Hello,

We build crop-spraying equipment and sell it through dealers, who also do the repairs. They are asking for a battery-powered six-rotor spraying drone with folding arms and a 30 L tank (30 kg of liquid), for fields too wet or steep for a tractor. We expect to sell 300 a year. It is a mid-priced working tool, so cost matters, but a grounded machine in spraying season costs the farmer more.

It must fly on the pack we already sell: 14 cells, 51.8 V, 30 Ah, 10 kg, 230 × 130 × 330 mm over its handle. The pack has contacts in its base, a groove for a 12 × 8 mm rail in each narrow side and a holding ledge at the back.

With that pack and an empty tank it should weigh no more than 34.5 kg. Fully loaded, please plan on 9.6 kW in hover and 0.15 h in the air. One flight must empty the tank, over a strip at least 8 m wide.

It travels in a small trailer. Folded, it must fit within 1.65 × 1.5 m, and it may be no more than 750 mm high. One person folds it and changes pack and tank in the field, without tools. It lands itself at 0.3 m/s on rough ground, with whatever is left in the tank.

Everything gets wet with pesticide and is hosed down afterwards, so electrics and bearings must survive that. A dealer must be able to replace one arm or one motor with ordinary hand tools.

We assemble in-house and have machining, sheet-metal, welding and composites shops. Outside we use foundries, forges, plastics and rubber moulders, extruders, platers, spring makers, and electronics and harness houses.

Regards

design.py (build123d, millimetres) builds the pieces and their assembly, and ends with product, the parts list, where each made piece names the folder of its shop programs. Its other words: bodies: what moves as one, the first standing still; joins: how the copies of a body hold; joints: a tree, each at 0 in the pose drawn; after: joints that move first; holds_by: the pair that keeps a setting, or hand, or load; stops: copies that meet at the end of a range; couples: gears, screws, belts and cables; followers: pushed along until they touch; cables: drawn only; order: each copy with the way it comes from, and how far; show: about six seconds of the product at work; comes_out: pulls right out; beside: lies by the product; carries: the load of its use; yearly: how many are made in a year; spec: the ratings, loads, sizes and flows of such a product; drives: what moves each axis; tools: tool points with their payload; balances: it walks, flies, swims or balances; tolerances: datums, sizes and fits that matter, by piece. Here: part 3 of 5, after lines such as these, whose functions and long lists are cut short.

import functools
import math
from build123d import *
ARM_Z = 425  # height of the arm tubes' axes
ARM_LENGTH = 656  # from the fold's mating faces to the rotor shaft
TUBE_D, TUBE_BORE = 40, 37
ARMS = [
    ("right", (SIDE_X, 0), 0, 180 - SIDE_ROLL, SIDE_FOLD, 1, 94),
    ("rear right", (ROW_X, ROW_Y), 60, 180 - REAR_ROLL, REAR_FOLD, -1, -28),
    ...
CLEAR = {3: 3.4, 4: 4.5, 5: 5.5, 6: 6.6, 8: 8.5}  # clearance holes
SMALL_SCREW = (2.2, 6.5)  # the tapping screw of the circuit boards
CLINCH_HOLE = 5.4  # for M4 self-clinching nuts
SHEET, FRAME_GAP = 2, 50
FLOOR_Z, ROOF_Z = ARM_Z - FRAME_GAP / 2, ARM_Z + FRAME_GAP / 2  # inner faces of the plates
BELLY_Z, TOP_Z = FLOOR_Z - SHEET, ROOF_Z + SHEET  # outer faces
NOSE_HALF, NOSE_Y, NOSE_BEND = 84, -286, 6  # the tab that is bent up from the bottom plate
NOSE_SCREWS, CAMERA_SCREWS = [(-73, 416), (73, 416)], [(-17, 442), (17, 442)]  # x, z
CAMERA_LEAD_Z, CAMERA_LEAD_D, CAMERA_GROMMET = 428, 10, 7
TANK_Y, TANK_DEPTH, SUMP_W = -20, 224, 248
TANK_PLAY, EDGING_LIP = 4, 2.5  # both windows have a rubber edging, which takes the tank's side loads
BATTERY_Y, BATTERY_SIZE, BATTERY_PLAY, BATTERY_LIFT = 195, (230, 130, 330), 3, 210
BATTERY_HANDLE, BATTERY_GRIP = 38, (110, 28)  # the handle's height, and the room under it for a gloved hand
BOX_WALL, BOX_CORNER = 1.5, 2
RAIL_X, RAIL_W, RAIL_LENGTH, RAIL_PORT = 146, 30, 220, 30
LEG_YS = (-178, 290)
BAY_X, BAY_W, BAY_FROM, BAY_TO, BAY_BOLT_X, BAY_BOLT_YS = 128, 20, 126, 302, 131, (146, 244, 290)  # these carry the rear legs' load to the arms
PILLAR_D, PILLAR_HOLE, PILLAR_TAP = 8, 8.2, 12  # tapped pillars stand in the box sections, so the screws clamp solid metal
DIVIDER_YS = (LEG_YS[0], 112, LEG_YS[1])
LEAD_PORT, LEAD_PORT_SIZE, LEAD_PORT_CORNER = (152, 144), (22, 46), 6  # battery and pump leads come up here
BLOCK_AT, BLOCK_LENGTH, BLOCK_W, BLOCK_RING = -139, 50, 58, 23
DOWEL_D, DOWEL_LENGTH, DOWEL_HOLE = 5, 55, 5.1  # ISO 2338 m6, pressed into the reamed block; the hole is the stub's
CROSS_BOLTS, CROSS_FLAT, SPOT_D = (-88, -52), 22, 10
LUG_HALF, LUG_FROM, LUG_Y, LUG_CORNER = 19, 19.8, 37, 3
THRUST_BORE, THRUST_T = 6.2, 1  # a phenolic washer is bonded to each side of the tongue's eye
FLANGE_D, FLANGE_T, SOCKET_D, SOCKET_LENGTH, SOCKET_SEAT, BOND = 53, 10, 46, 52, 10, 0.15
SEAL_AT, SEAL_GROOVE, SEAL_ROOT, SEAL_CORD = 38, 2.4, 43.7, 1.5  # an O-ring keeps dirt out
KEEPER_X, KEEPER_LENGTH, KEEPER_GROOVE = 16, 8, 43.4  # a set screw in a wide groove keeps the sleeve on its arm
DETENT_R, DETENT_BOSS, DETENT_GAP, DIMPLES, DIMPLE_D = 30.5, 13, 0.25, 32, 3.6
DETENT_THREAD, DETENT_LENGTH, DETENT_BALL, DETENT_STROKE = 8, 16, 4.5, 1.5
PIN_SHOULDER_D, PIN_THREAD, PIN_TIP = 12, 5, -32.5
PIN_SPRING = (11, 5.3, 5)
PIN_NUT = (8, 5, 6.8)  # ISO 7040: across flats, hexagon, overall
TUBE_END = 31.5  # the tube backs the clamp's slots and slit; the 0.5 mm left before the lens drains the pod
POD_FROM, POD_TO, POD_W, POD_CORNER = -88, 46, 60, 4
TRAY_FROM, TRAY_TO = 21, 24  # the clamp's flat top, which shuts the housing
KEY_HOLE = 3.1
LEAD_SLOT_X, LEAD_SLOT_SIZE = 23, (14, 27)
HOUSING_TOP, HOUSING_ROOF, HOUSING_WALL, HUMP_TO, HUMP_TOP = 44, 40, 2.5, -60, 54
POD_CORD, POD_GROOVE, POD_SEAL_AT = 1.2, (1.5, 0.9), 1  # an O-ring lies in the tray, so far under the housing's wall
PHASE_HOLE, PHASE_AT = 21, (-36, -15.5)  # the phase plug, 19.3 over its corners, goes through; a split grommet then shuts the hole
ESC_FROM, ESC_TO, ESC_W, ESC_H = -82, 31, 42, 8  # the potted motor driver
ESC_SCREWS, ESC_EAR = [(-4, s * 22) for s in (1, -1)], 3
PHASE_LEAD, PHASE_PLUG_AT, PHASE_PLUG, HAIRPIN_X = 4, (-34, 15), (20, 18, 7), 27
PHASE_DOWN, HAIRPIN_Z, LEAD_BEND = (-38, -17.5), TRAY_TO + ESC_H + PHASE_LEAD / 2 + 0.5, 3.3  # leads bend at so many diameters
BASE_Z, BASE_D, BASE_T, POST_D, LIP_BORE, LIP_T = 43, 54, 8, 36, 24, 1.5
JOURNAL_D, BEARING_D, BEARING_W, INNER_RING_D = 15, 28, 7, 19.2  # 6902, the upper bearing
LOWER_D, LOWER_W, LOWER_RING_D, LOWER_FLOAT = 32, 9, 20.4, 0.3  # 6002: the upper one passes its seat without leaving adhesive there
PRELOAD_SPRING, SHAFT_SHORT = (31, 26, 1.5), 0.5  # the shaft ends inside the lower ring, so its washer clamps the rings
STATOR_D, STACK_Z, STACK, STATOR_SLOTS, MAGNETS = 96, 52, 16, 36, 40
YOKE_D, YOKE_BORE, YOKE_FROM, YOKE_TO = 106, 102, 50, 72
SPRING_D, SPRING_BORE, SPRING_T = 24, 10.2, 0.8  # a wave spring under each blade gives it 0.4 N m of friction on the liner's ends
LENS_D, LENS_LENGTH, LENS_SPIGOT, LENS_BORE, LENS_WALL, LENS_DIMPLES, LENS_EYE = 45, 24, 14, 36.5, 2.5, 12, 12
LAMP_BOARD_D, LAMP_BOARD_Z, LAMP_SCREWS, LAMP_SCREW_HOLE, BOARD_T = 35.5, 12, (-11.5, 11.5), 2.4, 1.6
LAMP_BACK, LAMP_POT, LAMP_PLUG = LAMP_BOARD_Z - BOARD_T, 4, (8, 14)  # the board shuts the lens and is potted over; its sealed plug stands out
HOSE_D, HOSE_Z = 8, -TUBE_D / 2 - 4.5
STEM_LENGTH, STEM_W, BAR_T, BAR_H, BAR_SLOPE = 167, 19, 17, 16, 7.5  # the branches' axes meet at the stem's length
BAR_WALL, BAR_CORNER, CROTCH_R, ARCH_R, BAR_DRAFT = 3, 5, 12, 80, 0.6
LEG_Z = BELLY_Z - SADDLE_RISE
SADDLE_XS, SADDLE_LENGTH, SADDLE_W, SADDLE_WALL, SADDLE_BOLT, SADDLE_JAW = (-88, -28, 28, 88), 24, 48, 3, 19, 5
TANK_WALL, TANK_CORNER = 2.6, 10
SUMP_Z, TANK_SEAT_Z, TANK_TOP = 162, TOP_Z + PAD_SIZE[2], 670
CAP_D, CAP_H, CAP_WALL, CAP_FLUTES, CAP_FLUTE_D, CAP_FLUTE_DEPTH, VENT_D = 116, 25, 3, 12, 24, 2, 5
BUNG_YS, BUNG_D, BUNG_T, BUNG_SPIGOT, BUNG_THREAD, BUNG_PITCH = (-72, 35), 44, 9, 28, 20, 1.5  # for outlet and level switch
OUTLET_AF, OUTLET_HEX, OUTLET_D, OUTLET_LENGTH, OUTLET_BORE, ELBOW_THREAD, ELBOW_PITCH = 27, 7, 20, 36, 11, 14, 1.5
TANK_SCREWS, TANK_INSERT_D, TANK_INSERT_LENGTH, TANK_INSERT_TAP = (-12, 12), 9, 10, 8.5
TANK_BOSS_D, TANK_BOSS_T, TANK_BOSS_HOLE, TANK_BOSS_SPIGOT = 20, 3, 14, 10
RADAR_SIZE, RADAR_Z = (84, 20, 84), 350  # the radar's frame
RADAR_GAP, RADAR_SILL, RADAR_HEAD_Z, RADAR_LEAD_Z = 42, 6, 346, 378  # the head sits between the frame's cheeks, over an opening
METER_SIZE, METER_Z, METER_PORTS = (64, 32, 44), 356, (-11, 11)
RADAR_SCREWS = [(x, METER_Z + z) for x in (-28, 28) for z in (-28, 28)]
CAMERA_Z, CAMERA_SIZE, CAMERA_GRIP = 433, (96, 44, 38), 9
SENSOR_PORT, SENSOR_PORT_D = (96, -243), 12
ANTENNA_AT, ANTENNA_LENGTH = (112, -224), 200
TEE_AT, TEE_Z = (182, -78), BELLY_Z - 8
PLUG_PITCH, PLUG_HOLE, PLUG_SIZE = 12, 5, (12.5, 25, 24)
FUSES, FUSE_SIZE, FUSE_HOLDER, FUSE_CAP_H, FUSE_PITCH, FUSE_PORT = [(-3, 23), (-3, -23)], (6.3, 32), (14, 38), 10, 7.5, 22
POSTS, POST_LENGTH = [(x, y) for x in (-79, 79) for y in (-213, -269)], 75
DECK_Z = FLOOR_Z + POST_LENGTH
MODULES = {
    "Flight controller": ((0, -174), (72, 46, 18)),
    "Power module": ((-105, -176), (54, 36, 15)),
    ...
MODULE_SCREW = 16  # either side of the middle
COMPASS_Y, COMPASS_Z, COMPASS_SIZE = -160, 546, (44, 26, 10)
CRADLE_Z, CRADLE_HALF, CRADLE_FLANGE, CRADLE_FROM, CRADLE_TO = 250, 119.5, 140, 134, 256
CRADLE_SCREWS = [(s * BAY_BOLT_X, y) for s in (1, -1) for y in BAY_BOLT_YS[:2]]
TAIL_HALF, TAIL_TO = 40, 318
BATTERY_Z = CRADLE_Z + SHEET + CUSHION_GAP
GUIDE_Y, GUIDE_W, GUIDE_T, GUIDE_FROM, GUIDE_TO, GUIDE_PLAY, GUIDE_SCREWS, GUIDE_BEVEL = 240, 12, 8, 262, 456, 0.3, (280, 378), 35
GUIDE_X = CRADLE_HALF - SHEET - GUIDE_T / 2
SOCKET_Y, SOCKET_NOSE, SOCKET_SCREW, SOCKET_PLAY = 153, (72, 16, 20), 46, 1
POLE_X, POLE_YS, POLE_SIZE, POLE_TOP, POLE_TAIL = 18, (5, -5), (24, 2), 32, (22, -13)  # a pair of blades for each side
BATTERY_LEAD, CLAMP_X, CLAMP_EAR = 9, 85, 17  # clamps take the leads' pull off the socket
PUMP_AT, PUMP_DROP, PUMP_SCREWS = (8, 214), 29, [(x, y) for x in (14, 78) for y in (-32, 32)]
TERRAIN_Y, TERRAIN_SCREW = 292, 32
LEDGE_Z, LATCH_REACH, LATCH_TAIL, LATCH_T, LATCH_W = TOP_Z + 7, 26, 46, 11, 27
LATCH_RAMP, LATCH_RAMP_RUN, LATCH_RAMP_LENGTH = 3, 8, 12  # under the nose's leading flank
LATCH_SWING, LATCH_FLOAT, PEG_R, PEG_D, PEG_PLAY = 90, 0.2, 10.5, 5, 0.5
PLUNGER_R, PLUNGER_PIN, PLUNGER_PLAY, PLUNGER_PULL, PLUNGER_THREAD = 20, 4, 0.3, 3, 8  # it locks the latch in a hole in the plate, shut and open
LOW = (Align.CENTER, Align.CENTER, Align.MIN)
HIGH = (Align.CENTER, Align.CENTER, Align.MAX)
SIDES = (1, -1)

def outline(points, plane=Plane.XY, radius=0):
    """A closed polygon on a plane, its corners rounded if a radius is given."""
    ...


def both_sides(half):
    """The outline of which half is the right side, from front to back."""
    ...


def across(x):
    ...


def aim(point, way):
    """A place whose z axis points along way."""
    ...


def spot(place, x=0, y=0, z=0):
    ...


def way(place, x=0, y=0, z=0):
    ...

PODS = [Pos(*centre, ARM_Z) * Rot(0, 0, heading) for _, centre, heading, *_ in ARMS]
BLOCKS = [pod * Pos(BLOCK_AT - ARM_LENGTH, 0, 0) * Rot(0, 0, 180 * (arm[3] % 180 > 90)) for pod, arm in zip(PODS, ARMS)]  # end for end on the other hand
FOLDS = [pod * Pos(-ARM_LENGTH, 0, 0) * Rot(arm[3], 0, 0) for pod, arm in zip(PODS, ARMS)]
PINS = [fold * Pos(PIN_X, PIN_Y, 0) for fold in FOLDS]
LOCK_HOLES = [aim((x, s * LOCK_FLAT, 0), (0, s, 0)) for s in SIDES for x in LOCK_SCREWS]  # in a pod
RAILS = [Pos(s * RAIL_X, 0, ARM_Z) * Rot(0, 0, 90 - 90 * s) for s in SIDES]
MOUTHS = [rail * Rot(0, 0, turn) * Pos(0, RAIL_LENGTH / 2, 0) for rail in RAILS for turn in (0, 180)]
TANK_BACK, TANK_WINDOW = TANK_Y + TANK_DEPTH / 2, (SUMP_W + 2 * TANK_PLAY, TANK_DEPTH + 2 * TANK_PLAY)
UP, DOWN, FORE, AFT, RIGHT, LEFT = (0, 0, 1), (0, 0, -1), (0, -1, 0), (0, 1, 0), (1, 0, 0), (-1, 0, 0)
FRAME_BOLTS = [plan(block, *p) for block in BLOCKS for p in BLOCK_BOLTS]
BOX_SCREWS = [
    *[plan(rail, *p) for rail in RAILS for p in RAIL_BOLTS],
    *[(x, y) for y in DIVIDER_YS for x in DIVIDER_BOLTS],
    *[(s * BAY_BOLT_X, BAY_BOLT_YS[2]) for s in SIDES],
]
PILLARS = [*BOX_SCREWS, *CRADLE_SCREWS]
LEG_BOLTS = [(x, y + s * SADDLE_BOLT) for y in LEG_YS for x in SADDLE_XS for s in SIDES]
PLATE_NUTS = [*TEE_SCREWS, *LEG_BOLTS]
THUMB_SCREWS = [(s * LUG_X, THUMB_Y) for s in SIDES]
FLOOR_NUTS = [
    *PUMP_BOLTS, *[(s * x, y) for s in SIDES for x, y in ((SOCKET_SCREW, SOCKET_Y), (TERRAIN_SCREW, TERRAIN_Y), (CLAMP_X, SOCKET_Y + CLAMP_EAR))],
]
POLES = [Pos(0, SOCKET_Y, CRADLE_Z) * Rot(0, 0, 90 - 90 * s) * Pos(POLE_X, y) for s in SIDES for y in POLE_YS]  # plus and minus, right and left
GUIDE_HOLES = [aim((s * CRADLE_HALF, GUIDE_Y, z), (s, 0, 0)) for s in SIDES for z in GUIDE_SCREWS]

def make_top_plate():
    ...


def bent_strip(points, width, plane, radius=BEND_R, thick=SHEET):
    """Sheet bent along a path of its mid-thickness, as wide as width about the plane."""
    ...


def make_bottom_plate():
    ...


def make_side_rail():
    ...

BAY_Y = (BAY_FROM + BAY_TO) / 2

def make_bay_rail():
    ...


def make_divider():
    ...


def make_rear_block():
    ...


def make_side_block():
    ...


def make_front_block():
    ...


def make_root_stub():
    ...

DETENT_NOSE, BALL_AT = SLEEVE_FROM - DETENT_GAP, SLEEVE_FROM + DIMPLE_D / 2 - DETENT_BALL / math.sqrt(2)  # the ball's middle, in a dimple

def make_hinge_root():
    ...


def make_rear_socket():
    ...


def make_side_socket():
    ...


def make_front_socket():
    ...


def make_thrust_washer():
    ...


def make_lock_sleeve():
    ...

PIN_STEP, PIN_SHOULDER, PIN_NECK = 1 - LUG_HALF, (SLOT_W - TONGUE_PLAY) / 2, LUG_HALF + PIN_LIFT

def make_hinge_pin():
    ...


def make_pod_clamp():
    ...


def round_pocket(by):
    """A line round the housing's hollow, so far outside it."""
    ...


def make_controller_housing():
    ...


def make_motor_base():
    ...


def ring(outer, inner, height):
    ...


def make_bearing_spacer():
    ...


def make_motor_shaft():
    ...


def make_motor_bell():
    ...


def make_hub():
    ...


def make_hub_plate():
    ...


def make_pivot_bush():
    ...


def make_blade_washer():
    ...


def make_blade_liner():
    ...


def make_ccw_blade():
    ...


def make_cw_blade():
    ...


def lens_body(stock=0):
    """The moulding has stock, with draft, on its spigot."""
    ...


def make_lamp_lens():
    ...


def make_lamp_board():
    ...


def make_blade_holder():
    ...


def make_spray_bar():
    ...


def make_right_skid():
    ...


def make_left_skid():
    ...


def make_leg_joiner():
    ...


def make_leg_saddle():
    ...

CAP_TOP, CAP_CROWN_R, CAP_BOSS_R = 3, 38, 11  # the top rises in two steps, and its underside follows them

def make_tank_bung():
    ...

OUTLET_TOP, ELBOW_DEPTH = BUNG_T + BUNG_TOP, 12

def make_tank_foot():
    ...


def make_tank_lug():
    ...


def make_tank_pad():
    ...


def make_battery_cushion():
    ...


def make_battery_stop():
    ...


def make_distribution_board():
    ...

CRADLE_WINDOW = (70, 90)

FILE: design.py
def make_battery_cradle():
    wall, floor, flange = CRADLE_HALF - SHEET / 2, CRADLE_Z + SHEET / 2, BELLY_Z - SHEET / 2
    middle = (CRADLE_FROM + CRADLE_TO) / 2
    half = [(wall, floor), (wall, flange), (CRADLE_FLANGE, flange)]
    with BuildPart() as cradle:
        add(bent_strip([*[(-x, z) for x, z in reversed(half)], *half], CRADLE_TO - CRADLE_FROM, Plane.XZ.offset(-middle)))
        with BuildSketch(Plane.XY.offset(CRADLE_Z)):
            with Locations((0, TAIL_TO)):
                RectangleRounded(2 * TAIL_HALF, TAIL_TO - middle, 6, align=(Align.CENTER, Align.MAX))
        extrude(amount=SHEET)
        with BuildSketch(Plane.XY.offset(CRADLE_Z)):
            with Locations((0, SOCKET_Y)):
                RectangleRounded(SOCKET_NOSE[0] + 1, SOCKET_NOSE[1] + 1, 3)
        extrude(amount=SHEET, mode=Mode.SUBTRACT)
        with BuildSketch(Plane.YZ):
            with Locations((middle, (floor + flange) / 2)):
                RectangleRounded(*CRADLE_WINDOW, 12)
        extrude(amount=CRADLE_HALF, both=True, mode=Mode.SUBTRACT)
        with Locations(*[(x, y, BELLY_Z) for x, y in CRADLE_SCREWS]):
            Hole(CLEAR[4] / 2, SHEET)
        with Locations(*[(x, y, CRADLE_Z) for x, y in FLOOR_NUTS]):
            Hole(CLINCH_HOLE / 2, SHEET)
        with Locations(*GUIDE_HOLES):
            Hole(CLEAR[4] / 2, SHEET)
    return cradle.part


def make_battery_guide():
    """Its +x face lies on the cradle's wall."""
    drop = GUIDE_T / 2 * math.tan(math.radians(GUIDE_BEVEL))
    edge = [(-GUIDE_T / 2, GUIDE_FROM), (GUIDE_T / 2, GUIDE_FROM), (GUIDE_T / 2, GUIDE_TO + drop), (-GUIDE_T / 2, GUIDE_TO - drop)]
    with BuildPart() as guide:
        extrude(outline(edge, Plane.XZ), GUIDE_W / 2, both=True)
        with Locations(*[aim((0, 0, z), RIGHT) for z in GUIDE_SCREWS]):
            Hole(4 / 2)  # M4
    return guide.part


LATCH_RISE = LEDGE_Z - TOP_Z
LATCH_H, LATCH_BORE = LATCH_RISE + LATCH_T, PILLAR_HOLE


def latch_plan(front, back):
    with BuildSketch() as sketch:
        with Locations((0, (front + back) / 2)):
            SlotOverall(back - front, LATCH_W, rotation=90)
    return sketch.sketch


LATCH_PLATE, LATCH_BOSS = (-LATCH_REACH, LATCH_TAIL), (-LATCH_W / 2, PLUNGER_R + LATCH_W / 2)  # from, to
LATCH_RAMP_LINE = [(-LATCH_W / 2, LATCH_RISE + LATCH_RAMP), (LATCH_RAMP_RUN - LATCH_W / 2, LATCH_RISE)]  # x, z


def make_battery_latch():
    with BuildPart() as latch:
        extrude(Pos(0, 0, LATCH_RISE) * latch_plan(*LATCH_PLATE), LATCH_T)
        # The ramp rides onto the ledge and presses the battery into its cushions
        extrude(outline([*LATCH_RAMP_LINE, (-LATCH_W / 2, LATCH_RISE)], Plane.XZ.offset(LATCH_REACH)), LATCH_RAMP_LENGTH, dir=AFT, mode=Mode.SUBTRACT)
        extrude(Pos(0, 0, LATCH_FLOAT) * latch_plan(*LATCH_BOSS), LATCH_RISE - LATCH_FLOAT)
        with Locations((0, PEG_R, LATCH_FLOAT)):
            Cylinder(PEG_D / 2, SHEET - 0.1, align=HIGH)
        Hole(LATCH_BORE / 2)
        with Locations((0, PLUNGER_R)):
            Hole(PLUNGER_THREAD / 2)
    return latch.part


# ---- Standard parts ----
CAP_HEAD = {3: (5.5, 3, 2.5), 4: (7, 4, 3), 5: (8.5, 5, 4), 6: (10, 6, 5)}  # diameter, height, key
BUTTON_HEAD = {3: (5.7, 1.65, 2), 4: (7.6, 2.2, 2.5), 5: (9.5, 2.75, 3), 6: (10.5, 3.3, 4)}
LOCK_NUT = {4: (7, 3.2, 5), 5: (8, 4.7, 6.2), 6: (10, 5.2, 7)}  # across flats, hexagon, overall


def screw(d, length, head, top, key):
    with BuildPart() as part:
        revolve(outline([(0, -length), (d * 0.38, -length), (d / 2, d * 0.12 - length), *head, (0, top)], Plane.XZ), Axis.Z)
        with BuildSketch(Plane.XY.offset(top)):
            RegularPolygon(key / 2, 6, major_radius=False)
        extrude(amount=-key / 2, mode=Mode.SUBTRACT)
    return part.part


def cap_screw(d, length):
    head, high, key = CAP_HEAD[d]
    return screw(d, length, [(d / 2, 0), (head / 2, 0), (head / 2, 0.9 * high), (0.45 * head, high)], high, key)


def button_screw(d, length):
    head, high, key = BUTTON_HEAD[d]
    return screw(d, length, [(d / 2, 0), (head / 2, 0), (head / 2, 0.15 * high), (0.44 * head, 0.45 * high), (0.25 * head, high)], high, key)


def sunk_screw(d, length):
    return screw(d, length, [(d / 2, -0.62 * d), (1.12 * d, 0)], 0, 2.5)


def set_screw(d, length):
    return screw(d, length, [(d / 2, 0)], 0, d / 2)


def tapping_screw(d, length):
    with BuildPart() as part:
        revolve(outline([(0, -length), (0.2, -length), (d / 2, 0.8 * d - length), (d / 2, 0), (0.95 * d, 0), (0.95 * d, d / 2), (0.6 * d, 0.8 * d),
            (0, 0.8 * d)], Plane.XZ), Axis.Z)
    return part.part


def nut(d, flats, hexagon, overall=0):
    with BuildPart() as part:
        with BuildSketch():
            RegularPolygon(flats / 2, 6, major_radius=False)
        extrude(amount=hexagon)
        if overall:
            Cylinder(0.44 * flats, overall, align=LOW)
        Hole(d / 2)
    return part.part


def stepped(bore, *steps):
    """A round part along z from (diameter, from, to) steps."""
    with BuildPart() as part:
        for d, low, high in steps:
            with Locations((0, 0, low)):
                Cylinder(d / 2, high - low, align=LOW)
        if bore:
            Hole(bore / 2)
    return part.part


def dowel_pin(d, length):
    with BuildPart() as part:
        Cylinder(d / 2, length, align=LOW)
        chamfer(part.edges().filter_by(GeomType.CIRCLE), d / 10)
    return part.part


def o_ring(bore, cord):
    with BuildPart() as part:
        Torus((bore + cord) / 2, cord / 2)
    return part.part


GROMMET_WALL = 1


def grommet(hole, wall):
    lip = hole + 2 * GROMMET_WALL
    return stepped(hole - 2 * GROMMET_WALL, (lip, -GROMMET_WALL, 0), (hole, 0, wall), (lip, wall, wall + GROMMET_WALL))


def edging(size, corner, lip):
    """A rubber channel round an opening in a plate."""
    def port(grow, z):
        with BuildSketch(Plane.XY.offset(z)) as sketch:
            RectangleRounded(*[side + 2 * grow for side in size], corner + grow)
        return sketch.sketch

    with BuildPart() as channel:
        extrude(port(0, 0), SHEET)
        for z in (-GROMMET_WALL, SHEET):
            extrude(port(lip, z), GROMMET_WALL)
        extrude(port(-GROMMET_WALL, 0), 2 * SHEET, both=True, mode=Mode.SUBTRACT)
    return channel.part


def make_lead_grommet():
    return edging(LEAD_PORT_SIZE, LEAD_PORT_CORNER, GROMMET_WALL)


def make_window_edging():
    return edging(TANK_WINDOW, TANK_CORNER, EDGING_LIP)


def make_mouth_grommet():
    def mouth(inset):
        with BuildSketch(Plane.XZ) as sketch:
            RectangleRounded(RAIL_W - 2 * inset, FRAME_GAP - 2 * inset, BOX_CORNER - BOX_WALL)
        return sketch.sketch

    with BuildPart() as liner:
        extrude(mouth(BOX_WALL), 5)
        extrude(mouth(BOX_WALL - GROMMET_WALL), -GROMMET_WALL)
        extrude(mouth(BOX_WALL + GROMMET_WALL), 6, both=True, mode=Mode.SUBTRACT)
    return liner.part


def barrel(point, along, d, length, mode=Mode.ADD):
    """A cylinder from a point along a direction, on the part being built."""
    add(aim(point, along) * Solid.make_cylinder(d / 2, length), mode=mode)


# ---- Bought units ----
def make_arm_tube():
    with BuildPart() as tube:
        with BuildSketch(across(SOCKET_SEAT - ARM_LENGTH)):
            Circle(TUBE_D / 2)
            Circle(TUBE_BORE / 2, mode=Mode.SUBTRACT)
        extrude(amount=ARM_LENGTH + TUBE_END - SOCKET_SEAT)
        with Locations(*LOCK_HOLES):
            Hole(KEY_HOLE / 2, TUBE_D / 4)  # it comes drilled; the bonding jig clocks these holes to the socket's eye
        with BuildSketch():
            with Locations((LEAD_SLOT_X - LEAD_SLOT_SIZE[0] / 2, 0)):
                RectangleRounded(TUBE_END, LEAD_SLOT_SIZE[1], LEAD_SLOT_SIZE[0] / 2, align=(Align.MIN, Align.CENTER))
        extrude(amount=TUBE_D, mode=Mode.SUBTRACT)  # the notch for the supply plug lies under the tray
    return tube.part


def make_detent_body():
    """Its nose is at the origin, and its ball looks up."""
    room = DETENT_BALL / 2 + 0.02
    with BuildPart() as body:
        Cylinder(DETENT_THREAD / 2, DETENT_LENGTH, align=HIGH)
        with Locations((0, 0, -DETENT_BALL / 2)):
            Cylinder(room, DETENT_STROKE, align=LOW, mode=Mode.SUBTRACT)
            with Locations((0, 0, 0), (0, 0, DETENT_STROKE)):
                Sphere(room, mode=Mode.SUBTRACT)
        with BuildSketch(Plane.XY.offset(-DETENT_LENGTH)):
            RegularPolygon(DETENT_THREAD / 4, 6, major_radius=False)
        extrude(amount=3, mode=Mode.SUBTRACT)
    return body.part


def make_detent_ball():
    with BuildPart() as ball:
        Sphere(DETENT_BALL / 2)
    return ball.part


def make_pod_seal():
    path = round_pocket(POD_SEAL_AT)
    with BuildPart() as seal:
        with BuildSketch(Plane(path @ 0, z_dir=path % 0)):
            Circle(POD_CORD / 2)
        sweep(path=path)
    return seal.part


def make_phase_grommet():
    """It closes round the three leads where they bend into the housing."""
    bend = LEAD_BEND * PHASE_LEAD
    with BuildPart() as plug:
        add(Pos(*PHASE_AT, HOUSING_ROOF) * grommet(PHASE_HOLE, HOUSING_TOP - HOUSING_ROOF))
        barrel((*PHASE_AT, HOUSING_ROOF), UP, PHASE_HOLE, HOUSING_TOP - HOUSING_ROOF)
        with BuildSketch(Plane.XY.offset(HAIRPIN_Z + bend)):
            with Locations(PHASE_DOWN):
                SlotOverall(3 * PHASE_LEAD, PHASE_LEAD, rotation=90)
        revolve(axis=Axis((PHASE_DOWN[0] + bend, 0, HAIRPIN_Z + bend), FORE), revolution_arc=90, mode=Mode.SUBTRACT)
    return plug.part


def make_lamp_plug():
    d, length = LAMP_PLUG
    with BuildPart() as plug:
        Cylinder(d / 2, length, align=HIGH)
        with Locations((d / 2, 0, -length)):
            Box(1.6, 1.6, length / 2, align=LOW, mode=Mode.SUBTRACT)  # the keyway
    return plug.part


def make_lamp_potting():
    with BuildPart() as potting:
        with Locations((0, 0, LAMP_BACK)):
            Cylinder(LENS_BORE / 2, LAMP_POT, align=HIGH)
            Hole(LAMP_PLUG[0] / 2)
        add(lens_body(), mode=Mode.SUBTRACT)
        with Locations(*[aim((x, 0, LAMP_BACK), DOWN) for x in LAMP_SCREWS]):
            add(tapping_screw(*SMALL_SCREW), mode=Mode.SUBTRACT)
    return potting.part


def make_stator():
    with BuildPart() as stator:
        with BuildSketch(Plane.XY.offset(STACK_Z)):
            Circle(STATOR_D / 2)
            with PolarLocations(STATOR_D / 2, STATOR_SLOTS):
                Rectangle(5, 1.6, mode=Mode.SUBTRACT)
        extrude(amount=STACK)
        add(stepped(STATOR_D - 26, (STATOR_D - 6, STACK_Z - 3, STACK_Z + STACK + 3)))  # end windings
        add(stepped(0, (POST_D + 6, BASE_Z + BASE_T, STACK_Z)))
        with PolarLocations(26.5, 6, 30):
            Hole(5.5)
        Hole(POST_D / 2)
    return stator.part


def make_magnet_ring():
    with BuildPart() as rotor:
        add(stepped(YOKE_BORE, (YOKE_D, YOKE_FROM, YOKE_TO)))
        with BuildSketch(Plane.XY.offset(STACK_Z)):
            with PolarLocations(YOKE_BORE / 2 - 1, MAGNETS):
                Rectangle(2.8, 6.4)
        extrude(amount=STACK)
    return rotor.part


def make_speed_controller():
    with BuildPart() as esc:
        with BuildSketch(Plane.XY.offset(TRAY_TO)):
            with Locations(((ESC_FROM + ESC_TO) / 2, 0)):
                RectangleRounded(ESC_TO - ESC_FROM, ESC_W, 3)
            with Locations(*ESC_SCREWS):
                Circle(4.5)
        extrude(amount=ESC_H)
        with Locations(*[((POD_FROM + HUMP_TO) / 2, s * 9, TRAY_TO + ESC_H) for s in SIDES]):
            Cylinder(8, 18, align=LOW)  # capacitors
        with Locations(*[(x, y, TRAY_TO + ESC_H) for x, y in ESC_SCREWS]):
            CounterBoreHole(CLEAR[3] / 2, 3.2, ESC_H - ESC_EAR)
    return esc.part


def make_phase_plug():
    with BuildPart() as plug:
        Box(*PHASE_PLUG, align=LOW)
        chamfer(plug.edges().filter_by(Axis.X).group_by(Axis.Z)[-1].sort_by(Axis.Y)[-1], 2)  # the key
    return plug.part


def keyed_plug(height):
    with BuildPart() as plug:
        with BuildSketch():
            SlotOverall(PLUG_SIZE[1], PLUG_SIZE[0], rotation=90)
            with Locations((PLUG_SIZE[0] / 2, 0)):
                Rectangle(2, 3, mode=Mode.SUBTRACT)  # the keyway
        extrude(amount=height)
    return plug.part


def make_supply_plug():
    """The free half of a motor plug; its socket is potted into the driver's underside."""
    return keyed_plug(PLUG_SIZE[2] / 2)


NOZZLE_BODY, NOZZLE_STUD, VALVE_Z = 54, 18.5, -29
BARB_D, BARB_LENGTH, BARB_LEAN = 4.4, 5, 30  # it leans away from the valve, and the nut passes over it
BARB = Pos(0.8, 0, NOZZLE_STUD) * Rot(0, -BARB_LEAN, 0)


def make_nozzle_body():
    with BuildPart() as body:
        add(stepped(0, (8, 0, NOZZLE_STUD), (19, -10, 0), (15, -NOZZLE_BODY + 6, -10)))
        add(stepped(0, (20, -NOZZLE_BODY + 6, -NOZZLE_BODY + 10), (16, -NOZZLE_BODY - 6, -NOZZLE_BODY + 6)))
        barrel((0, 0, VALVE_Z), (1, 0, 0), 19, 18)
        with BuildSketch(Plane((18, 0, VALVE_Z), z_dir=(1, 0, 0))):  # the anti-drip valve's cap
            Circle(14)
            with PolarLocations(15.5, 8):
                Circle(3, mode=Mode.SUBTRACT)
        extrude(amount=14)
        barrel((32, 0, VALVE_Z), (1, 0, 0), 14, 9)
        barrel(spot(BARB, z=-1.5), way(BARB, z=1), BARB_D, BARB_LENGTH + 1.5)
        barrel((0, 0, NOZZLE_STUD - 1), DOWN, 3, NOZZLE_STUD + NOZZLE_BODY + 6, Mode.SUBTRACT)
        barrel(spot(BARB, z=-1.8), way(BARB, z=1), 2.8, BARB_LENGTH + 2, Mode.SUBTRACT)
    return body.part


def make_nozzle_cap():
    top = -NOZZLE_BODY
    with BuildPart() as cap:
        revolve(outline([(8, top), (13, top), (13, top - 13), (8, top - 19), (5, top - 27), (0.6, top - 27), (2.5, top - 6), (8, top - 6)], Plane.XZ), Axis.Z)
        with Locations(*[(s * 14, 0, top - 1) for s in SIDES]):
            Box(6, 4, 11, align=HIGH)
    return cap.part


STEM_TEE_Y, STEM_TEE_D, STEM_TEE_PORT, STEM_TIE_Z = BAR_T / 2 + 7, 13.4, 19, 11


def make_stem_tee():
    with BuildPart() as tee:
        for along, d in ((RIGHT, 13), (LEFT, 13), (UP, STEM_TEE_D)):
            with Locations(aim((0, STEM_TEE_Y, 0), along)):
                add(stepped(0, (d, 0, 16), (d - 4, 16, 17.5), (d - 1, 17.5, STEM_TEE_PORT)))  # each port ends in its release collar
        with Locations((0, STEM_TEE_Y, 0)):
            Box(11, STEM_TEE_Y - BAR_T / 2, 16, align=(Align.CENTER, Align.MAX, Align.MIN))  # the saddle
        barrel((-STEM_TEE_PORT, STEM_TEE_Y, 0), RIGHT, 5, 2 * STEM_TEE_PORT, Mode.SUBTRACT)
        barrel((0, STEM_TEE_Y, 0), UP, 4.8, STEM_TEE_PORT, Mode.SUBTRACT)
    return tee.part


def make_tee_tie():
    with BuildPart() as tie:
        with BuildSketch():
            RectangleRounded(STEM_W, BAR_T, BAR_CORNER)
            with Locations((0, STEM_TEE_Y)):
                Circle(STEM_TEE_D / 2)
            inside = make_hull()
            offset(amount=1)
            add(inside, mode=Mode.SUBTRACT)
        extrude(amount=2.4, both=True)
    return tie.part


def make_branch_tee():
    with BuildPart() as tee:
        with Locations((-9, 0, 0)):
            Box(14, 12, 2 * (BELLY_Z - TEE_Z))
        barrel((0, -21, 0), AFT, 14, 42)
        barrel((0, 0, 0), (1, 0, 0), 13, 21)
        with Locations((-11, 0)):
            Hole(4.2 / 2)
        barrel((0, -21, 0), AFT, 5, 42, Mode.SUBTRACT)
        barrel((0, 0, 0), (1, 0, 0), 4.8, 21, Mode.SUBTRACT)
    return tee.part


def make_hose_tie():
    with BuildPart() as tie:
        with BuildSketch(Plane.YZ):
            Circle(TUBE_D / 2 + 0.8)
            with Locations((0, HOSE_Z)):
                Circle(5.2)
                Circle(4.2, mode=Mode.SUBTRACT)
            Circle(TUBE_D / 2, mode=Mode.SUBTRACT)
        extrude(amount=2.4, both=True)
    return tie.part


def make_tank_boss():
    with BuildPart() as boss:
        add(stepped(0, (TANK_BOSS_D, 0, TANK_BOSS_T), (TANK_BOSS_HOLE - 0.1, -TANK_BOSS_SPIGOT, 0)))
        with Locations((0, 0, TANK_BOSS_T)):
            Hole(TANK_INSERT_D / 2, TANK_INSERT_LENGTH)
    return boss.part


def make_tank_insert():
    with BuildPart() as insert:
        Cylinder(TANK_INSERT_D / 2, TANK_INSERT_LENGTH, align=HIGH)  # knurled
        Hole(5 / 2, TANK_INSERT_TAP)
    return insert.part


ELBOW_DROP, ELBOW_REACH = 17, 28
SUCTION_D, SUCTION_BORE, SUCTION_STEM, BRANCH_LENGTH, BRANCH_PITCH = 12, 9.6, 16, 40, 19  # 12 mm push-in fittings


def make_outlet_elbow():
    with BuildPart() as elbow:
        add(stepped(0, (ELBOW_THREAD, 0, ELBOW_DEPTH - 2), (22, -7, 0), (18, -ELBOW_DROP, -7)))
        with Locations((0, 0, -ELBOW_DROP)):
            Sphere(11.5)
        barrel((0, 0, -ELBOW_DROP), AFT, 19, ELBOW_REACH)
        barrel((0, 0, -ELBOW_DROP - 5), UP, 10, ELBOW_DROP + ELBOW_DEPTH + 5, Mode.SUBTRACT)
        barrel((0, 0, -ELBOW_DROP), AFT, SUCTION_BORE, ELBOW_REACH, Mode.SUBTRACT)
        barrel((0, ELBOW_REACH, -ELBOW_DROP), FORE, SUCTION_D, SUCTION_STEM, Mode.SUBTRACT)
    return elbow.part


def make_vent_valve():
    """Lets air in as the pumps draw, and no liquid out."""
    under = CAP_TOP - CAP_WALL
    return stepped(VENT_D - 2, (VENT_D + 4, CAP_TOP, CAP_TOP + 1), (VENT_D, under - 9, CAP_TOP), (VENT_D + 2, under - 1, under))


VALVE_LENGTH, VALVE_AT, VALVE_PLUG, VALVE_TOP, VALVE_SWING = 44, 17, 16, 12, 90
COUPLING_LENGTH, COUPLING_NOSE, STRAINER_D, STRAINER_LENGTH = 42, (13, 10, 26), 30, 60


def make_valve_body():
    with BuildPart() as body:
        barrel((0, -SUCTION_STEM, 0), AFT, SUCTION_D, SUCTION_STEM + VALVE_LENGTH)
        barrel((0, 3, 0), AFT, 19, VALVE_LENGTH - 3)
        barrel((0, VALVE_AT, 1 - VALVE_TOP), UP, VALVE_PLUG + 6, 2 * VALVE_TOP - 1)
        barrel((0, VALVE_AT, -VALVE_PLUG / 2), UP, VALVE_PLUG + 0.1, 2 * VALVE_TOP, Mode.SUBTRACT)
        barrel((0, -SUCTION_STEM, 0), AFT, SUCTION_BORE, SUCTION_STEM + VALVE_LENGTH, Mode.SUBTRACT)
        barrel((0, VALVE_LENGTH, 0), FORE, SUCTION_D, SUCTION_STEM, Mode.SUBTRACT)
    return body.part


def make_valve_lever():
    """Open, it lies along the flow."""
    with BuildPart() as lever:
        barrel((0, VALVE_AT, -VALVE_PLUG / 2), UP, VALVE_PLUG, VALVE_PLUG / 2 + VALVE_TOP + 6)  # ball and stem
        with BuildSketch(Plane.XY.offset(VALVE_TOP + 1)):
            SlotCenterPoint((0, VALVE_AT + 15), (0, VALVE_AT), 7)
        extrude(amount=9)
        barrel((0, 0, 0), AFT, SUCTION_BORE, VALVE_LENGTH, Mode.SUBTRACT)
    return lever.part


def make_coupling_plug():
    d, start, end = COUPLING_NOSE
    with BuildPart() as plug:
        barrel((0, -SUCTION_STEM, 0), AFT, SUCTION_D, SUCTION_STEM + start)
        barrel((0, 3, 0), AFT, 18, start - 3)
        barrel((0, start, 0), AFT, d, end - start)
        barrel((0, -SUCTION_STEM, 0), AFT, SUCTION_BORE, SUCTION_STEM + end, Mode.SUBTRACT)
    return plug.part


def make_coupling_socket():
    """It shuts itself when it is pulled off, so the hoses don't drip."""
    d, start, end = COUPLING_NOSE
    with BuildPart() as socket:
        barrel((0, start, 0), AFT, 22, COUPLING_LENGTH - 3 - start)
        barrel((0, start, 0), AFT, SUCTION_D, COUPLING_LENGTH + SUCTION_STEM - start)
        with Locations((0, start + 5, 0)):
            Box(12, 8, 15, align=LOW)  # the thumb latch
        barrel((0, start, 0), AFT, d, end - start, Mode.SUBTRACT)
        barrel((0, start, 0), AFT, SUCTION_BORE, COUPLING_LENGTH + SUCTION_STEM, Mode.SUBTRACT)
    return socket.part


def make_strainer():
    """It unscrews in the middle, to be rinsed."""
    with BuildPart() as strainer:
        barrel((0, 0, 0), AFT, 19, STRAINER_LENGTH)
        barrel((0, SUCTION_STEM - 2, 0), AFT, STRAINER_D, STRAINER_LENGTH - 2 * SUCTION_STEM + 4)
        barrel((0, 0, 0), AFT, SUCTION_D, STRAINER_LENGTH, Mode.SUBTRACT)
        barrel((0, SUCTION_STEM, 0), AFT, STRAINER_D - 5, STRAINER_LENGTH - 2 * SUCTION_STEM, Mode.SUBTRACT)
    return strainer.part


SWITCH_PLUG, SWITCH_PLUG_Z, SWITCH_PLUG_REACH = (8, 8), -19, 22  # M8 x 1


def make_level_switch():
    with BuildPart() as switch:
        add(stepped(0, (BUNG_THREAD, 0, OUTLET_TOP), (8, OUTLET_TOP, 52), (17, 22, 42), (SWITCH_PLUG[0], -OUTLET_HEX - SWITCH_PLUG[1], 0)))
        with BuildSketch():
            RegularPolygon(OUTLET_AF / 2, 6, major_radius=False)
        extrude(amount=-OUTLET_HEX)
    return switch.part


def make_switch_plug():
    d, length = SWITCH_PLUG
    with BuildPart() as plug:
        add(stepped(0, (d + 4, SWITCH_PLUG_Z - 5, -OUTLET_HEX - 1)))
        barrel((0, 0, SWITCH_PLUG_Z), AFT, d, SWITCH_PLUG_REACH)
        barrel((0, 0, -OUTLET_HEX), DOWN, d, length, Mode.SUBTRACT)
    return plug.part


def make_suction_branch():
    with BuildPart() as branch:
        barrel((0, -SUCTION_STEM, 0), AFT, SUCTION_D, SUCTION_STEM + 6)
        with BuildSketch(Plane.XZ.offset(-BRANCH_LENGTH)):
            with Locations((0, BRANCH_PITCH / 2)):
                SlotCenterToCenter(BRANCH_PITCH, BRANCH_PITCH, rotation=90)
        extrude(amount=BRANCH_LENGTH - 6)
        barrel((0, -SUCTION_STEM, 0), AFT, SUCTION_BORE, SUCTION_STEM + BRANCH_LENGTH, Mode.SUBTRACT)
        barrel((0, 9, BRANCH_PITCH), AFT, SUCTION_BORE, BRANCH_LENGTH, Mode.SUBTRACT)
        barrel((0, 14, 0), UP, 9, BRANCH_PITCH, Mode.SUBTRACT)
    return branch.part


def make_camera():
    w, deep, h = CAMERA_SIZE
    with BuildPart() as camera:
        with BuildSketch(Plane.XZ):
            RectangleRounded(w, h, 13)
        extrude(amount=deep)
        for s in SIDES:
            barrel((s * 34, -deep, 0), FORE, 24, 6)  # headlights
            barrel((s * 34, -deep - 4.5, 0), FORE, 18, 2, Mode.SUBTRACT)
        barrel((0, -deep, -2), FORE, 20, 9)  # lens
        barrel((0, -deep - 7, -2), FORE, 12, 3, Mode.SUBTRACT)
        with Locations(aim((0, -deep, -17), FORE)):
            add(button_screw(4, 4))  # it locks the lens's tilt
        with Locations(*[aim((x, -deep, z - CAMERA_Z), FORE) for x, z in CAMERA_SCREWS]):
            CounterBoreHole(CLEAR[4] / 2, 4, deep - CAMERA_GRIP)
    return camera.part


def make_headlight():
    with BuildPart() as light:
        add(stepped(0, (18, 0, 1.5)))
        with Locations((0, 0, 1.5)):
            Cone(8, 5, 2, align=LOW)
    return light.part


def make_forward_radar():
    w, deep, h = RADAR_SIZE
    opening, head = RADAR_HEAD_Z - RADAR_Z + h / 2 - RADAR_SILL, RADAR_Z + h / 2 - RADAR_SILL - RADAR_HEAD_Z
    with BuildPart() as radar:
        with BuildSketch(Plane.XZ):
            RectangleRounded(w, h, 3)
            with Locations((0, RADAR_HEAD_Z - RADAR_Z)):
                Rectangle(RADAR_GAP, opening, align=(Align.CENTER, Align.MAX), mode=Mode.SUBTRACT)
        extrude(amount=deep)
        with Locations((0, -deep, 0)):
            Box(RADAR_GAP, 10, h - 2 * RADAR_SILL, mode=Mode.SUBTRACT)
        with BuildSketch(Plane.XZ.offset(deep - 5)):
            with Locations((0, RADAR_HEAD_Z - RADAR_Z + head / 2)):
                RectangleRounded(RADAR_GAP - 6, head - 6, 4)
        extrude(amount=4, taper=20)
        heads = [(0, 1 - deep, RADAR_HEAD_Z - RADAR_Z + head * t) for t in (0.3, 0.7)]
        corners = [(s * (w / 2 - 8), -deep, t * (h / 2 - 6)) for s in SIDES for t in SIDES]
        with Locations(*[aim(point, FORE) for point in heads + corners]):
            add(button_screw(3, 3))
        barrel((w / 2, -deep / 2, RADAR_LEAD_Z - RADAR_Z), (1, 0, 0), 10, 8)
        with Locations(*[aim((x, 0, z - RADAR_Z), AFT) for x, z in RADAR_SCREWS]):
            Hole(3 / 2, 9)
    return radar.part


METER_EAR, METER_REACH = 3, 56


def make_flow_meter():
    w, deep, h = METER_SIZE
    with BuildPart() as meter:
        with BuildSketch(Plane.XZ):
            RectangleRounded(w + 4, w + 2, 5)
            with Locations((0, -h / 2)):
                Rectangle(RADAR_GAP, h, align=(Align.CENTER, Align.MAX), mode=Mode.SUBTRACT)
        extrude(amount=-METER_EAR)
        with BuildSketch(Plane.XZ):
            RectangleRounded(w, h, 5)
        extrude(amount=-deep)
        for z in METER_PORTS:
            barrel((-METER_REACH + 4, deep / 2, z), (1, 0, 0), 15, 2 * METER_REACH - 8)
            barrel((-METER_REACH, deep / 2, z), (1, 0, 0), 12, 2 * METER_REACH)
            for s in SIDES:  # the push-in fittings' nuts and release collars
                with BuildSketch(Plane((s * w / 2, deep / 2, z), z_dir=(s, 0, 0))):
                    RegularPolygon(8.5, 6, major_radius=False)
                extrude(amount=7)
                barrel((s * METER_REACH, deep / 2, z), (-s, 0, 0), 16, 2)
            barrel((-METER_REACH, deep / 2, z), (1, 0, 0), 5, 2 * METER_REACH, Mode.SUBTRACT)
        with Locations(*[aim((x, 0, z - METER_Z), AFT) for x, z in RADAR_SCREWS]):
            Hole(CLEAR[3] / 2, METER_EAR)
    return meter.part


def make_antenna():
    whip = [(0, 9), (3, 9), (3, 0), (6, 0), (6, -30), (5, -34), (5, -80), (3.8, 2 - ANTENNA_LENGTH), (2.5, -ANTENNA_LENGTH), (0, -ANTENNA_LENGTH)]
    with BuildPart() as antenna:
        revolve(outline(whip, Plane.XZ), Axis.Z)
    return antenna.part


def module(name):
    w, deep, h = COMPASS_SIZE if name == "Compass" else MODULES[name][1]
    with BuildPart() as case:
        with BuildSketch():
            RectangleRounded(w, deep, 4)
        extrude(amount=h)
        chamfer(case.edges().group_by(Axis.Z)[-1], 1.2)
        with Locations((0, -deep / 2, h / 2)):
            Box(w - 16, 4, 6, mode=Mode.SUBTRACT)  # the row of keyed sockets
        if name == "Radio":
            add(stepped(12, (30, h - 5, h)), mode=Mode.SUBTRACT)  # fan
        if name != "Flight controller":
            with Locations(*[(s * MODULE_SCREW, 0) for s in SIDES]):
                Hole(3 / 2, 6)
    return case.part


def make_motor_plug():
    return keyed_plug(PLUG_SIZE[2])


FUSE_Z, FUSE_CAP_BORE, FUSE_CAP_PITCH, FUSE_CAP_DEPTH = 9, 11, 1, 8
FUSE_MOUTH = Vector(0, 0, FUSE_HOLDER[1])

def make_fuse_holder():
    d, high = FUSE_HOLDER
    with BuildPart() as holder:
        Cylinder(d / 2, high, align=LOW)
        with Locations((0, 0, high)):
            CounterBoreHole(FUSE_SIZE[0] / 2 + 0.1, FUSE_CAP_BORE / 2, FUSE_CAP_DEPTH, high - FUSE_Z)
    return holder.part


def make_fuse():
    return stepped(0, (FUSE_SIZE[0], FUSE_Z, FUSE_Z + FUSE_SIZE[1]))


def make_fuse_cap():
    (d, high), (fuse_d, length) = FUSE_HOLDER, FUSE_SIZE
    with BuildPart() as cap:
        add(stepped(0, (FUSE_CAP_BORE, high - FUSE_CAP_DEPTH + 1, high), (d - 1, high, high + FUSE_CAP_H)))
        barrel((0, 0, FUSE_Z), UP, fuse_d + 0.1, length, Mode.SUBTRACT)
        with Locations((0, 0, high + FUSE_CAP_H)):
            Box(d, 1.2, 4, mode=Mode.SUBTRACT)
    return cap.part


def make_deck_post():
    with BuildPart() as post:
        with BuildSketch():
            RegularPolygon(3.5, 6, major_radius=False)
        extrude(amount=POST_LENGTH)
        with Locations((0, 0, 0), (0, 0, POST_LENGTH)):
            Hole(4 / 2, PILLAR_TAP)
    return post.part


def make_frame_pillar():
    with BuildPart() as pillar:
        Cylinder(PILLAR_D / 2, FRAME_GAP, align=LOW)
        with Locations((0, 0, 0), (0, 0, FRAME_GAP)):
            Hole(4 / 2, PILLAR_TAP)
    return pillar.part


def make_lead_clamp():
    with BuildPart() as clamp:
        Box(12, 24, 20, align=HIGH)
        with Locations((0, CLAMP_EAR / 2, 0)):
            Box(12, CLAMP_EAR + 10, PUMP_FOOT, align=HIGH)
        with Locations((0, CLAMP_EAR)):
            Hole(CLEAR[4] / 2)
        for y in POLE_YS:
            barrel((-6, y, POLE_TAIL[1]), (1, 0, 0), BATTERY_LEAD, 12, Mode.SUBTRACT)
    return clamp.part


def make_battery():
    w, deep, h = BATTERY_SIZE
    half, mouth, groove_end = GUIDE_W / 2 + GUIDE_PLAY, GUIDE_W / 2 + BATTERY_PLAY + 1, GUIDE_TO - BATTERY_Z + 8
    with BuildPart() as battery:
        with BuildSketch():
            RectangleRounded(w, deep, TANK_CORNER)
        extrude(amount=h - BATTERY_HANDLE)
        chamfer(battery.edges().filter_by(Plane.XY), 3)
        extrude(outline(both_sides([(78, h - BATTERY_HANDLE), (62, h)]), Plane.XZ), 12, both=True)  # handle
        with Locations((0, 0, h - BATTERY_HANDLE)):
            Box(BATTERY_GRIP[0], deep, BATTERY_GRIP[1], align=LOW, mode=Mode.SUBTRACT)
        with Locations((0, deep / 2, LEDGE_Z - BATTERY_Z)):
            Box(36, 14, 5, align=(Align.CENTER, Align.MIN, Align.MAX))  # ledge for the latch
        with BuildSketch():
            with Locations((0, SOCKET_Y - BATTERY_Y)):
                RectangleRounded(SOCKET_NOSE[0] + 2 * SOCKET_PLAY, SOCKET_NOSE[1] + 2 * SOCKET_PLAY, 3)
        extrude(amount=SOCKET_NOSE[2] - 5, mode=Mode.SUBTRACT)
        chamfer(battery.faces().sort_by(Axis.Z)[0].inner_wires()[0].edges(), 1.5)
        with Locations(*[(pole.position.X, pole.position.Y - BATTERY_Y) for pole in POLES]):
            Box(POLE_SIZE[0] + 2 * SOCKET_PLAY, POLE_SIZE[1], POLE_TOP, align=LOW, mode=Mode.SUBTRACT)  # floating contacts
        for s in SIDES:
            floor = Plane((s * (GUIDE_X - GUIDE_T / 2 - GUIDE_PLAY), GUIDE_Y - BATTERY_Y, 0), x_dir=AFT, z_dir=RIGHT)
            extrude(outline(both_sides([(mouth, 0), (half, 16), (half, groove_end)]), floor), GUIDE_T, dir=(s, 0, 0), mode=Mode.SUBTRACT)
    return battery.part


def make_plunger_body():
    with BuildPart() as body:
        add(stepped(0, (PLUNGER_THREAD, 2, LATCH_H)))
        with BuildSketch(Plane.XY.offset(LATCH_H)):
            RegularPolygon(5, 6, major_radius=False)
        extrude(amount=5)
        Hole((PLUNGER_PIN + 0.1) / 2)
        Hole((PLUNGER_PIN + 2.1) / 2, 8 + PLUNGER_PULL)  # the pin's collar slides here, under its spring
    return body.part


def make_plunger_pin():
    knob = LATCH_H + 5
    return stepped(0, (PLUNGER_PIN, 0.2 - SHEET, knob), (PLUNGER_PIN + 2, 4, 8), (12, knob, knob + 6), (18, knob + 6, knob + 12))


def make_socket_blade():
    (w, thick), (tail, level) = POLE_SIZE, POLE_TAIL
    edge = [(-w / 2, level - 4), (tail, level - 4), (tail, level + 4), (w / 2, level + 4), (w / 2, POLE_TOP), (-w / 2, POLE_TOP)]
    with BuildPart() as pole:
        extrude(outline(edge, Plane.XZ), thick / 2, both=True)
    return pole.part


def make_battery_socket():
    w, deep, h = SOCKET_NOSE
    with BuildPart() as socket:
        with BuildSketch():
            RectangleRounded(w, deep, 3)
        extrude(amount=h)
        Box(2 * SOCKET_SCREW + 12, deep + 8, 3, align=HIGH)
        Box(w + 4, deep + 8, 20, align=HIGH)
        with Locations(*[(s * SOCKET_SCREW, 0) for s in SIDES]):
            Hole(CLEAR[4] / 2)
        with Locations(*[Pos(0, -SOCKET_Y, -CRADLE_Z) * pole for pole in POLES]):
            add(make_socket_blade(), mode=Mode.SUBTRACT)
    return socket.part


PUMP_FOOT, PUMP_CAN, PUMP_PORT = 3, 92, (24, 14)


def make_pump():
    with BuildPart() as pump:
        with BuildSketch():
            with Locations((46, 0)):
                RectangleRounded(78, 76, 6)
        extrude(amount=-PUMP_FOOT)
        with BuildSketch(Plane((0, 0, -PUMP_DROP), x_dir=AFT, z_dir=(1, 0, 0))):
            RectangleRounded(52, 2 * (PUMP_DROP - PUMP_FOOT) + 1, 8)
        extrude(amount=48)
        barrel((48, 0, -PUMP_DROP), (1, 0, 0), 46, PUMP_CAN - 48)
        for s in SIDES:
            barrel((PUMP_PORT[0], s * PUMP_PORT[1], -2 * PUMP_DROP + 4), DOWN, 14, 14)
        barrel((PUMP_CAN - 24, 0, -PUMP_DROP), (1, 0, 0), 6.1, 24, Mode.SUBTRACT)
        with Locations(*PUMP_SCREWS):
            Hole(CLEAR[4] / 2, 2 * PUMP_FOOT)
    return pump.part


def make_pump_rotor():
    with BuildPart() as rotor:
        barrel((PUMP_CAN + 0.3, 0, -PUMP_DROP), (1, 0, 0), 48, 30)
        barrel((PUMP_CAN - 23.8, 0, -PUMP_DROP), (1, 0, 0), 6, 25)
    return rotor.part


def make_terrain_radar():
    with BuildPart() as radar:
        with BuildSketch():
            RectangleRounded(2 * TERRAIN_SCREW + 12, 20, 4)
        extrude(amount=-3)
        with BuildSketch():
            RectangleRounded(52, 50, 6)
        extrude(amount=-20)
        with Locations(*[(s * TERRAIN_SCREW, 0) for s in SIDES]):
            Hole(CLEAR[4] / 2)
    return radar.part


# ---- Assembly ----
FLIP = Rot(180, 0, 0)
ALONG_X = Rot(0, 90, 0)
DECK_TOP = DECK_Z + SHEET
OUTLET, SWITCH = [Pos(0, y, SUMP_Z - BUNG_T) for y in BUNG_YS]
ELBOW = OUTLET * Pos(0, 0, -OUTLET_LENGTH)
# Behind the elbow, in line: a valve and the coupling's plug, which stay on the tank; then its socket, the strainer and the Y, which stay on the hoses.
# With the valve shut, the strainer or a pump comes off dry and the tank lifts out; uncoupled, the valve drains the tank.
VALVE = ELBOW * Pos(0, ELBOW_REACH, -ELBOW_DROP)
COUPLING = VALVE * Pos(0, VALVE_LENGTH)
STRAINER = COUPLING * Pos(0, COUPLING_LENGTH)
BRANCH = STRAINER * Pos(0, STRAINER_LENGTH)
DETENTS = [fold * Pos(0, -DETENT_R) for fold in FOLDS]
METER = Pos(0, NOSE_Y, METER_Z)
LATCH = Pos(0, LEG_YS[1], TOP_Z)
LATCH_TOP, LATCH_WASHER = LEDGE_Z + LATCH_T, (15, 5.3, 1.2)
PLUNGER = LATCH * Pos(0, PLUNGER_R)
TEES = [Pos(s * TEE_AT[0], TEE_AT[1], TEE_Z) * Rot(0, 0, 90 - 90 * s) for s in SIDES]
CCW = [k for k, arm in enumerate(ARMS) if arm[5] > 0]
CW = [k for k, arm in enumerate(ARMS) if arm[5] < 0]
SOCKETS = {"Rear socket": (1, 2), "Side socket": (0, 3), "Front socket": (4, 5)}  # the arms that have each
ROOT_BLOCKS = {name.replace("socket", "block"): arms for name, arms in SOCKETS.items()}
WASHER_T = 1.6  # of the M6 washers

if __name__ == "__main__":
    rail, divider, stub, saddle = make_side_rail(), make_divider(), make_root_stub(), make_leg_saddle()
    rear_block, side_block, front_block, dowel = make_rear_block(), make_side_block(), make_front_block(), dowel_pin(DOWEL_D, DOWEL_LENGTH)
    root, sleeve, pin, tube = make_hinge_root(), make_lock_sleeve(), make_hinge_pin(), make_arm_tube()
    clamp, housing, esc, base, spacer = make_pod_clamp(), make_controller_housing(), make_speed_controller(), make_motor_base(), make_bearing_spacer()
    stator, magnets, shaft, bell, hub, hub_plate = make_stator(), make_magnet_ring(), make_motor_shaft(), make_motor_bell(), make_hub(), make_hub_plate()
    bush, shim, ccw_blade, cw_blade, lens, lamp = make_pivot_bush(), make_blade_washer(), make_ccw_blade(), make_cw_blade(), make_lamp_lens(), make_lamp_board()
    bar, nozzle, nozzle_cap, tank_boss = make_spray_bar(), make_nozzle_body(), make_nozzle_cap(), make_tank_boss()
    stem_tee, tee_tie, tie, tee = make_stem_tee(), make_tee_tie(), make_hose_tie(), make_branch_tee()
    liner, phase_plug, supply_plug, board, guide = make_blade_liner(), make_phase_plug(), make_supply_plug(), make_distribution_board(), make_battery_guide()
    pad, cushion, foot, lug, bung, tank_insert = make_tank_pad(), make_battery_cushion(), make_tank_foot(), make_tank_lug(), make_tank_bung(), make_tank_insert()
    pump, pump_rotor, antenna, post, plug, headlight = make_pump(), make_pump_rotor(), make_antenna(), make_deck_post(), make_motor_plug(), make_headlight()
    inner_ring, outer_ring = ring(INNER_RING_D, JOURNAL_D, BEARING_W), ring(BEARING_D, INNER_RING_D + 0.2, BEARING_W)
    lower_inner_ring, lower_outer_ring = ring(LOWER_RING_D, JOURNAL_D, LOWER_W), ring(LOWER_D, LOWER_RING_D + 0.2, LOWER_W)
    m3x6, m3x10, m4x8, m4x10, m4x16 = button_screw(3, 6), cap_screw(3, 10), button_screw(4, 8), button_screw(4, 10), cap_screw(4, 16)
    m3x5, m4x20, m4x30, m4x50, m4x60, hub_screw = button_screw(3, 5), cap_screw(4, 20), cap_screw(4, 30), cap_screw(4, 50), cap_screw(4, 60), sunk_screw(4, 30)
    m5x10, m6x12, m6x25, tapper = button_screw(5, 10), button_screw(6, 12), cap_screw(6, 25), tapping_screw(*SMALL_SCREW)
    m4_nut, m6_nut, m8_nut = nut(4, *LOCK_NUT[4]), nut(6, 10, 3.2), nut(8, 13, 4)
    clinch, window_edging, lead_clamp = stepped(4, (CLINCH_HOLE, -0.9, 0), (7.9, 0, 2)), make_window_edging(), make_lead_clamp()
    shaft_washer, m6_washer, seal, bung_seal = ring(18, 6.4, WASHER_T), ring(12, 6.4, WASHER_T), o_ring(43.7, SEAL_CORD), o_ring(BUNG_THREAD, 2)
    pole, lead_grommet, rail_grommet = make_socket_blade(), make_lead_grommet(), grommet(RAIL_PORT, BOX_WALL)
    phase_grommet, sensor_grommet, pod_seal = make_phase_grommet(), grommet(SENSOR_PORT_D, SHEET), make_pod_seal()
    rear_socket, side_socket, front_socket = make_rear_socket(), make_side_socket(), make_front_socket()
    bay_rail, joiner, pillar, mouth = make_bay_rail(), make_leg_joiner(), make_frame_pillar(), make_mouth_grommet()
    blade_spring, bearing_spring = ring(SPRING_D, SPRING_BORE, SPRING_T), ring(*PRELOAD_SPRING)
    lens_screw, pin_spring, m5_nut = set_screw(3, 5), ring(*PIN_SPRING), nut(5, *LOCK_NUT[5])
    thrust_washer, pin_nut, detent, detent_ball = make_thrust_washer(), nut(PIN_THREAD, *PIN_NUT), make_detent_body(), make_detent_ball()
    lamp_plug, lamp_potting, holder, battery_stop = make_lamp_plug(), make_lamp_potting(), make_blade_holder(), make_battery_stop()
    fuse_holder, fuse, fuse_cap = make_fuse_holder(), make_fuse(), make_fuse_cap()
    thumb, keeper = stepped(0, (4, -8, 0), (8, 0, 6), (16, 6, 9.5)), set_screw(4, KEEPER_LENGTH)
    assembly = Compound(children=[
        Pos(0, 0, BELLY_Z) * make_bottom_plate(),  # Bottom plate-1
        Pos(0, 0, ROOF_Z) * make_top_plate(),  # Top plate-1
        *[place * rail for place in RAILS],  # Side rail
        *[place * Pos(RAIL_W / 2 - BOX_WALL, 0, 0) * ALONG_X * rail_grommet for place in RAILS],  # Rail grommet
        *[Pos(s * LEAD_PORT[0], LEAD_PORT[1], BELLY_Z) * lead_grommet for s in SIDES],  # Lead grommet
        *[Pos(0, TANK_Y, z) * window_edging for z in (BELLY_Z, ROOF_Z)],  # Window edging
        *[Pos(s * SENSOR_PORT[0], SENSOR_PORT[1], BELLY_Z) * sensor_grommet for s in SIDES],  # Sensor grommet
        aim((0, NOSE_Y, CAMERA_LEAD_Z), AFT) * grommet(CAMERA_GROMMET, SHEET),  # Camera grommet-1
        *[Pos(0, y, ARM_Z) * divider for y in DIVIDER_YS],  # Divider
        *[Pos(s * BAY_X, BAY_Y, ARM_Z) * Rot(0, 90 - 90 * s, 0) * bay_rail for s in SIDES],  # Bay rail
        *[place * mouth for place in MOUTHS],  # Mouth grommet
        *[Pos(x, y, FLOOR_Z) * pillar for x, y in PILLARS],  # Frame pillar
        *[Pos(x, y, BELLY_Z) * FLIP * m4x10 for x, y in BOX_SCREWS],  # Belly screw
        *[Pos(x, y, TOP_Z) * m4x10 for x, y in PILLARS],  # Roof screw
        *[BLOCKS[k] * rear_block for k in ROOT_BLOCKS["Rear block"]],  # Rear block
        *[BLOCKS[k] * side_block for k in ROOT_BLOCKS["Side block"]],  # Side block
        *[BLOCKS[k] * front_block for k in ROOT_BLOCKS["Front block"]],  # Front block
        *[Pos(x, y, TOP_Z) * m4x60 for x, y in FRAME_BOLTS],  # Frame bolt
        *[Pos(x, y, BELLY_Z) * FLIP * m4_nut for x, y in FRAME_BOLTS],  # Frame nut
        *[Pos(x, y, FLOOR_Z) * clinch for x, y in PLATE_NUTS],  # Plate nut
        *[aim((x, NOSE_Y + SHEET, z), AFT) * clinch for x, z in NOSE_SCREWS + CAMERA_SCREWS],  # Nose nut
        *[Pos(x, y, ROOF_Z) * FLIP * clinch for x, y in THUMB_SCREWS],  # Lug nut
        make_right_skid(),  # Right skid-1
        make_left_skid(),  # Left skid-1
        *[Pos(0, y, LEG_Z) * joiner for y in LEG_YS],  # Leg joiner
        *[Pos(x, y, LEG_Z) * saddle for y in LEG_YS for x in SADDLE_XS],  # Leg saddle
        *[Pos(x, y, LEG_Z - SADDLE_JAW) * FLIP * m4x30 for x, y in LEG_BOLTS],  # Leg bolt
        *[fold * stub for fold in FOLDS],  # Root stub
        *[fold * aim((BLOCK_AT, -DOWEL_LENGTH / 2, 0), AFT) * dowel for fold in FOLDS],  # Root dowel
        *[fold * root for fold in FOLDS],  # Hinge root
        *[fold * aim((x, CROSS_FLAT, 0), AFT) * m4x50 for fold in FOLDS for x in CROSS_BOLTS],  # Cross bolt
        *[fold * aim((x, -CROSS_FLAT, 0), FORE) * m4_nut for fold in FOLDS for x in CROSS_BOLTS],  # Cross nut
        *[place * Pos(DETENT_NOSE, 0, 0) * ALONG_X * detent for place in DETENTS],  # Detent body
        *[place * Pos(BALL_AT, 0, 0) * detent_ball for place in DETENTS],  # Detent ball
        *[place * Pos(0, 0, z) * thrust_washer for place in PINS for z in (PIN_SHOULDER - THRUST_T, -PIN_SHOULDER)],  # Thrust washer
        *[place * pin for place in PINS],  # Hinge pin
        *[place * Pos(0, 0, -LUG_HALF) * FLIP * pin_spring for place in PINS],  # Pin spring
        *[place * Pos(0, 0, -LUG_HALF - PIN_SPRING[2]) * FLIP * pin_nut for place in PINS],  # Pin nut
        *[FOLDS[k] * rear_socket for k in SOCKETS["Rear socket"]],  # Rear socket
        *[FOLDS[k] * side_socket for k in SOCKETS["Side socket"]],  # Side socket
        *[FOLDS[k] * front_socket for k in SOCKETS["Front socket"]],  # Front socket
        *[fold * Pos(SEAL_AT, 0, 0) * ALONG_X * seal for fold in FOLDS],  # Sleeve seal
        *[fold * sleeve for fold in FOLDS],  # Lock sleeve
        *[fold * aim((KEEPER_X, KEEPER_GROOVE / 2 + 0.15 + KEEPER_LENGTH, 0), AFT) * keeper for fold in FOLDS],  # Keeper screw
        *[pod * tube for pod in PODS],  # Arm tube
        *[pod * clamp for pod in PODS],  # Pod clamp
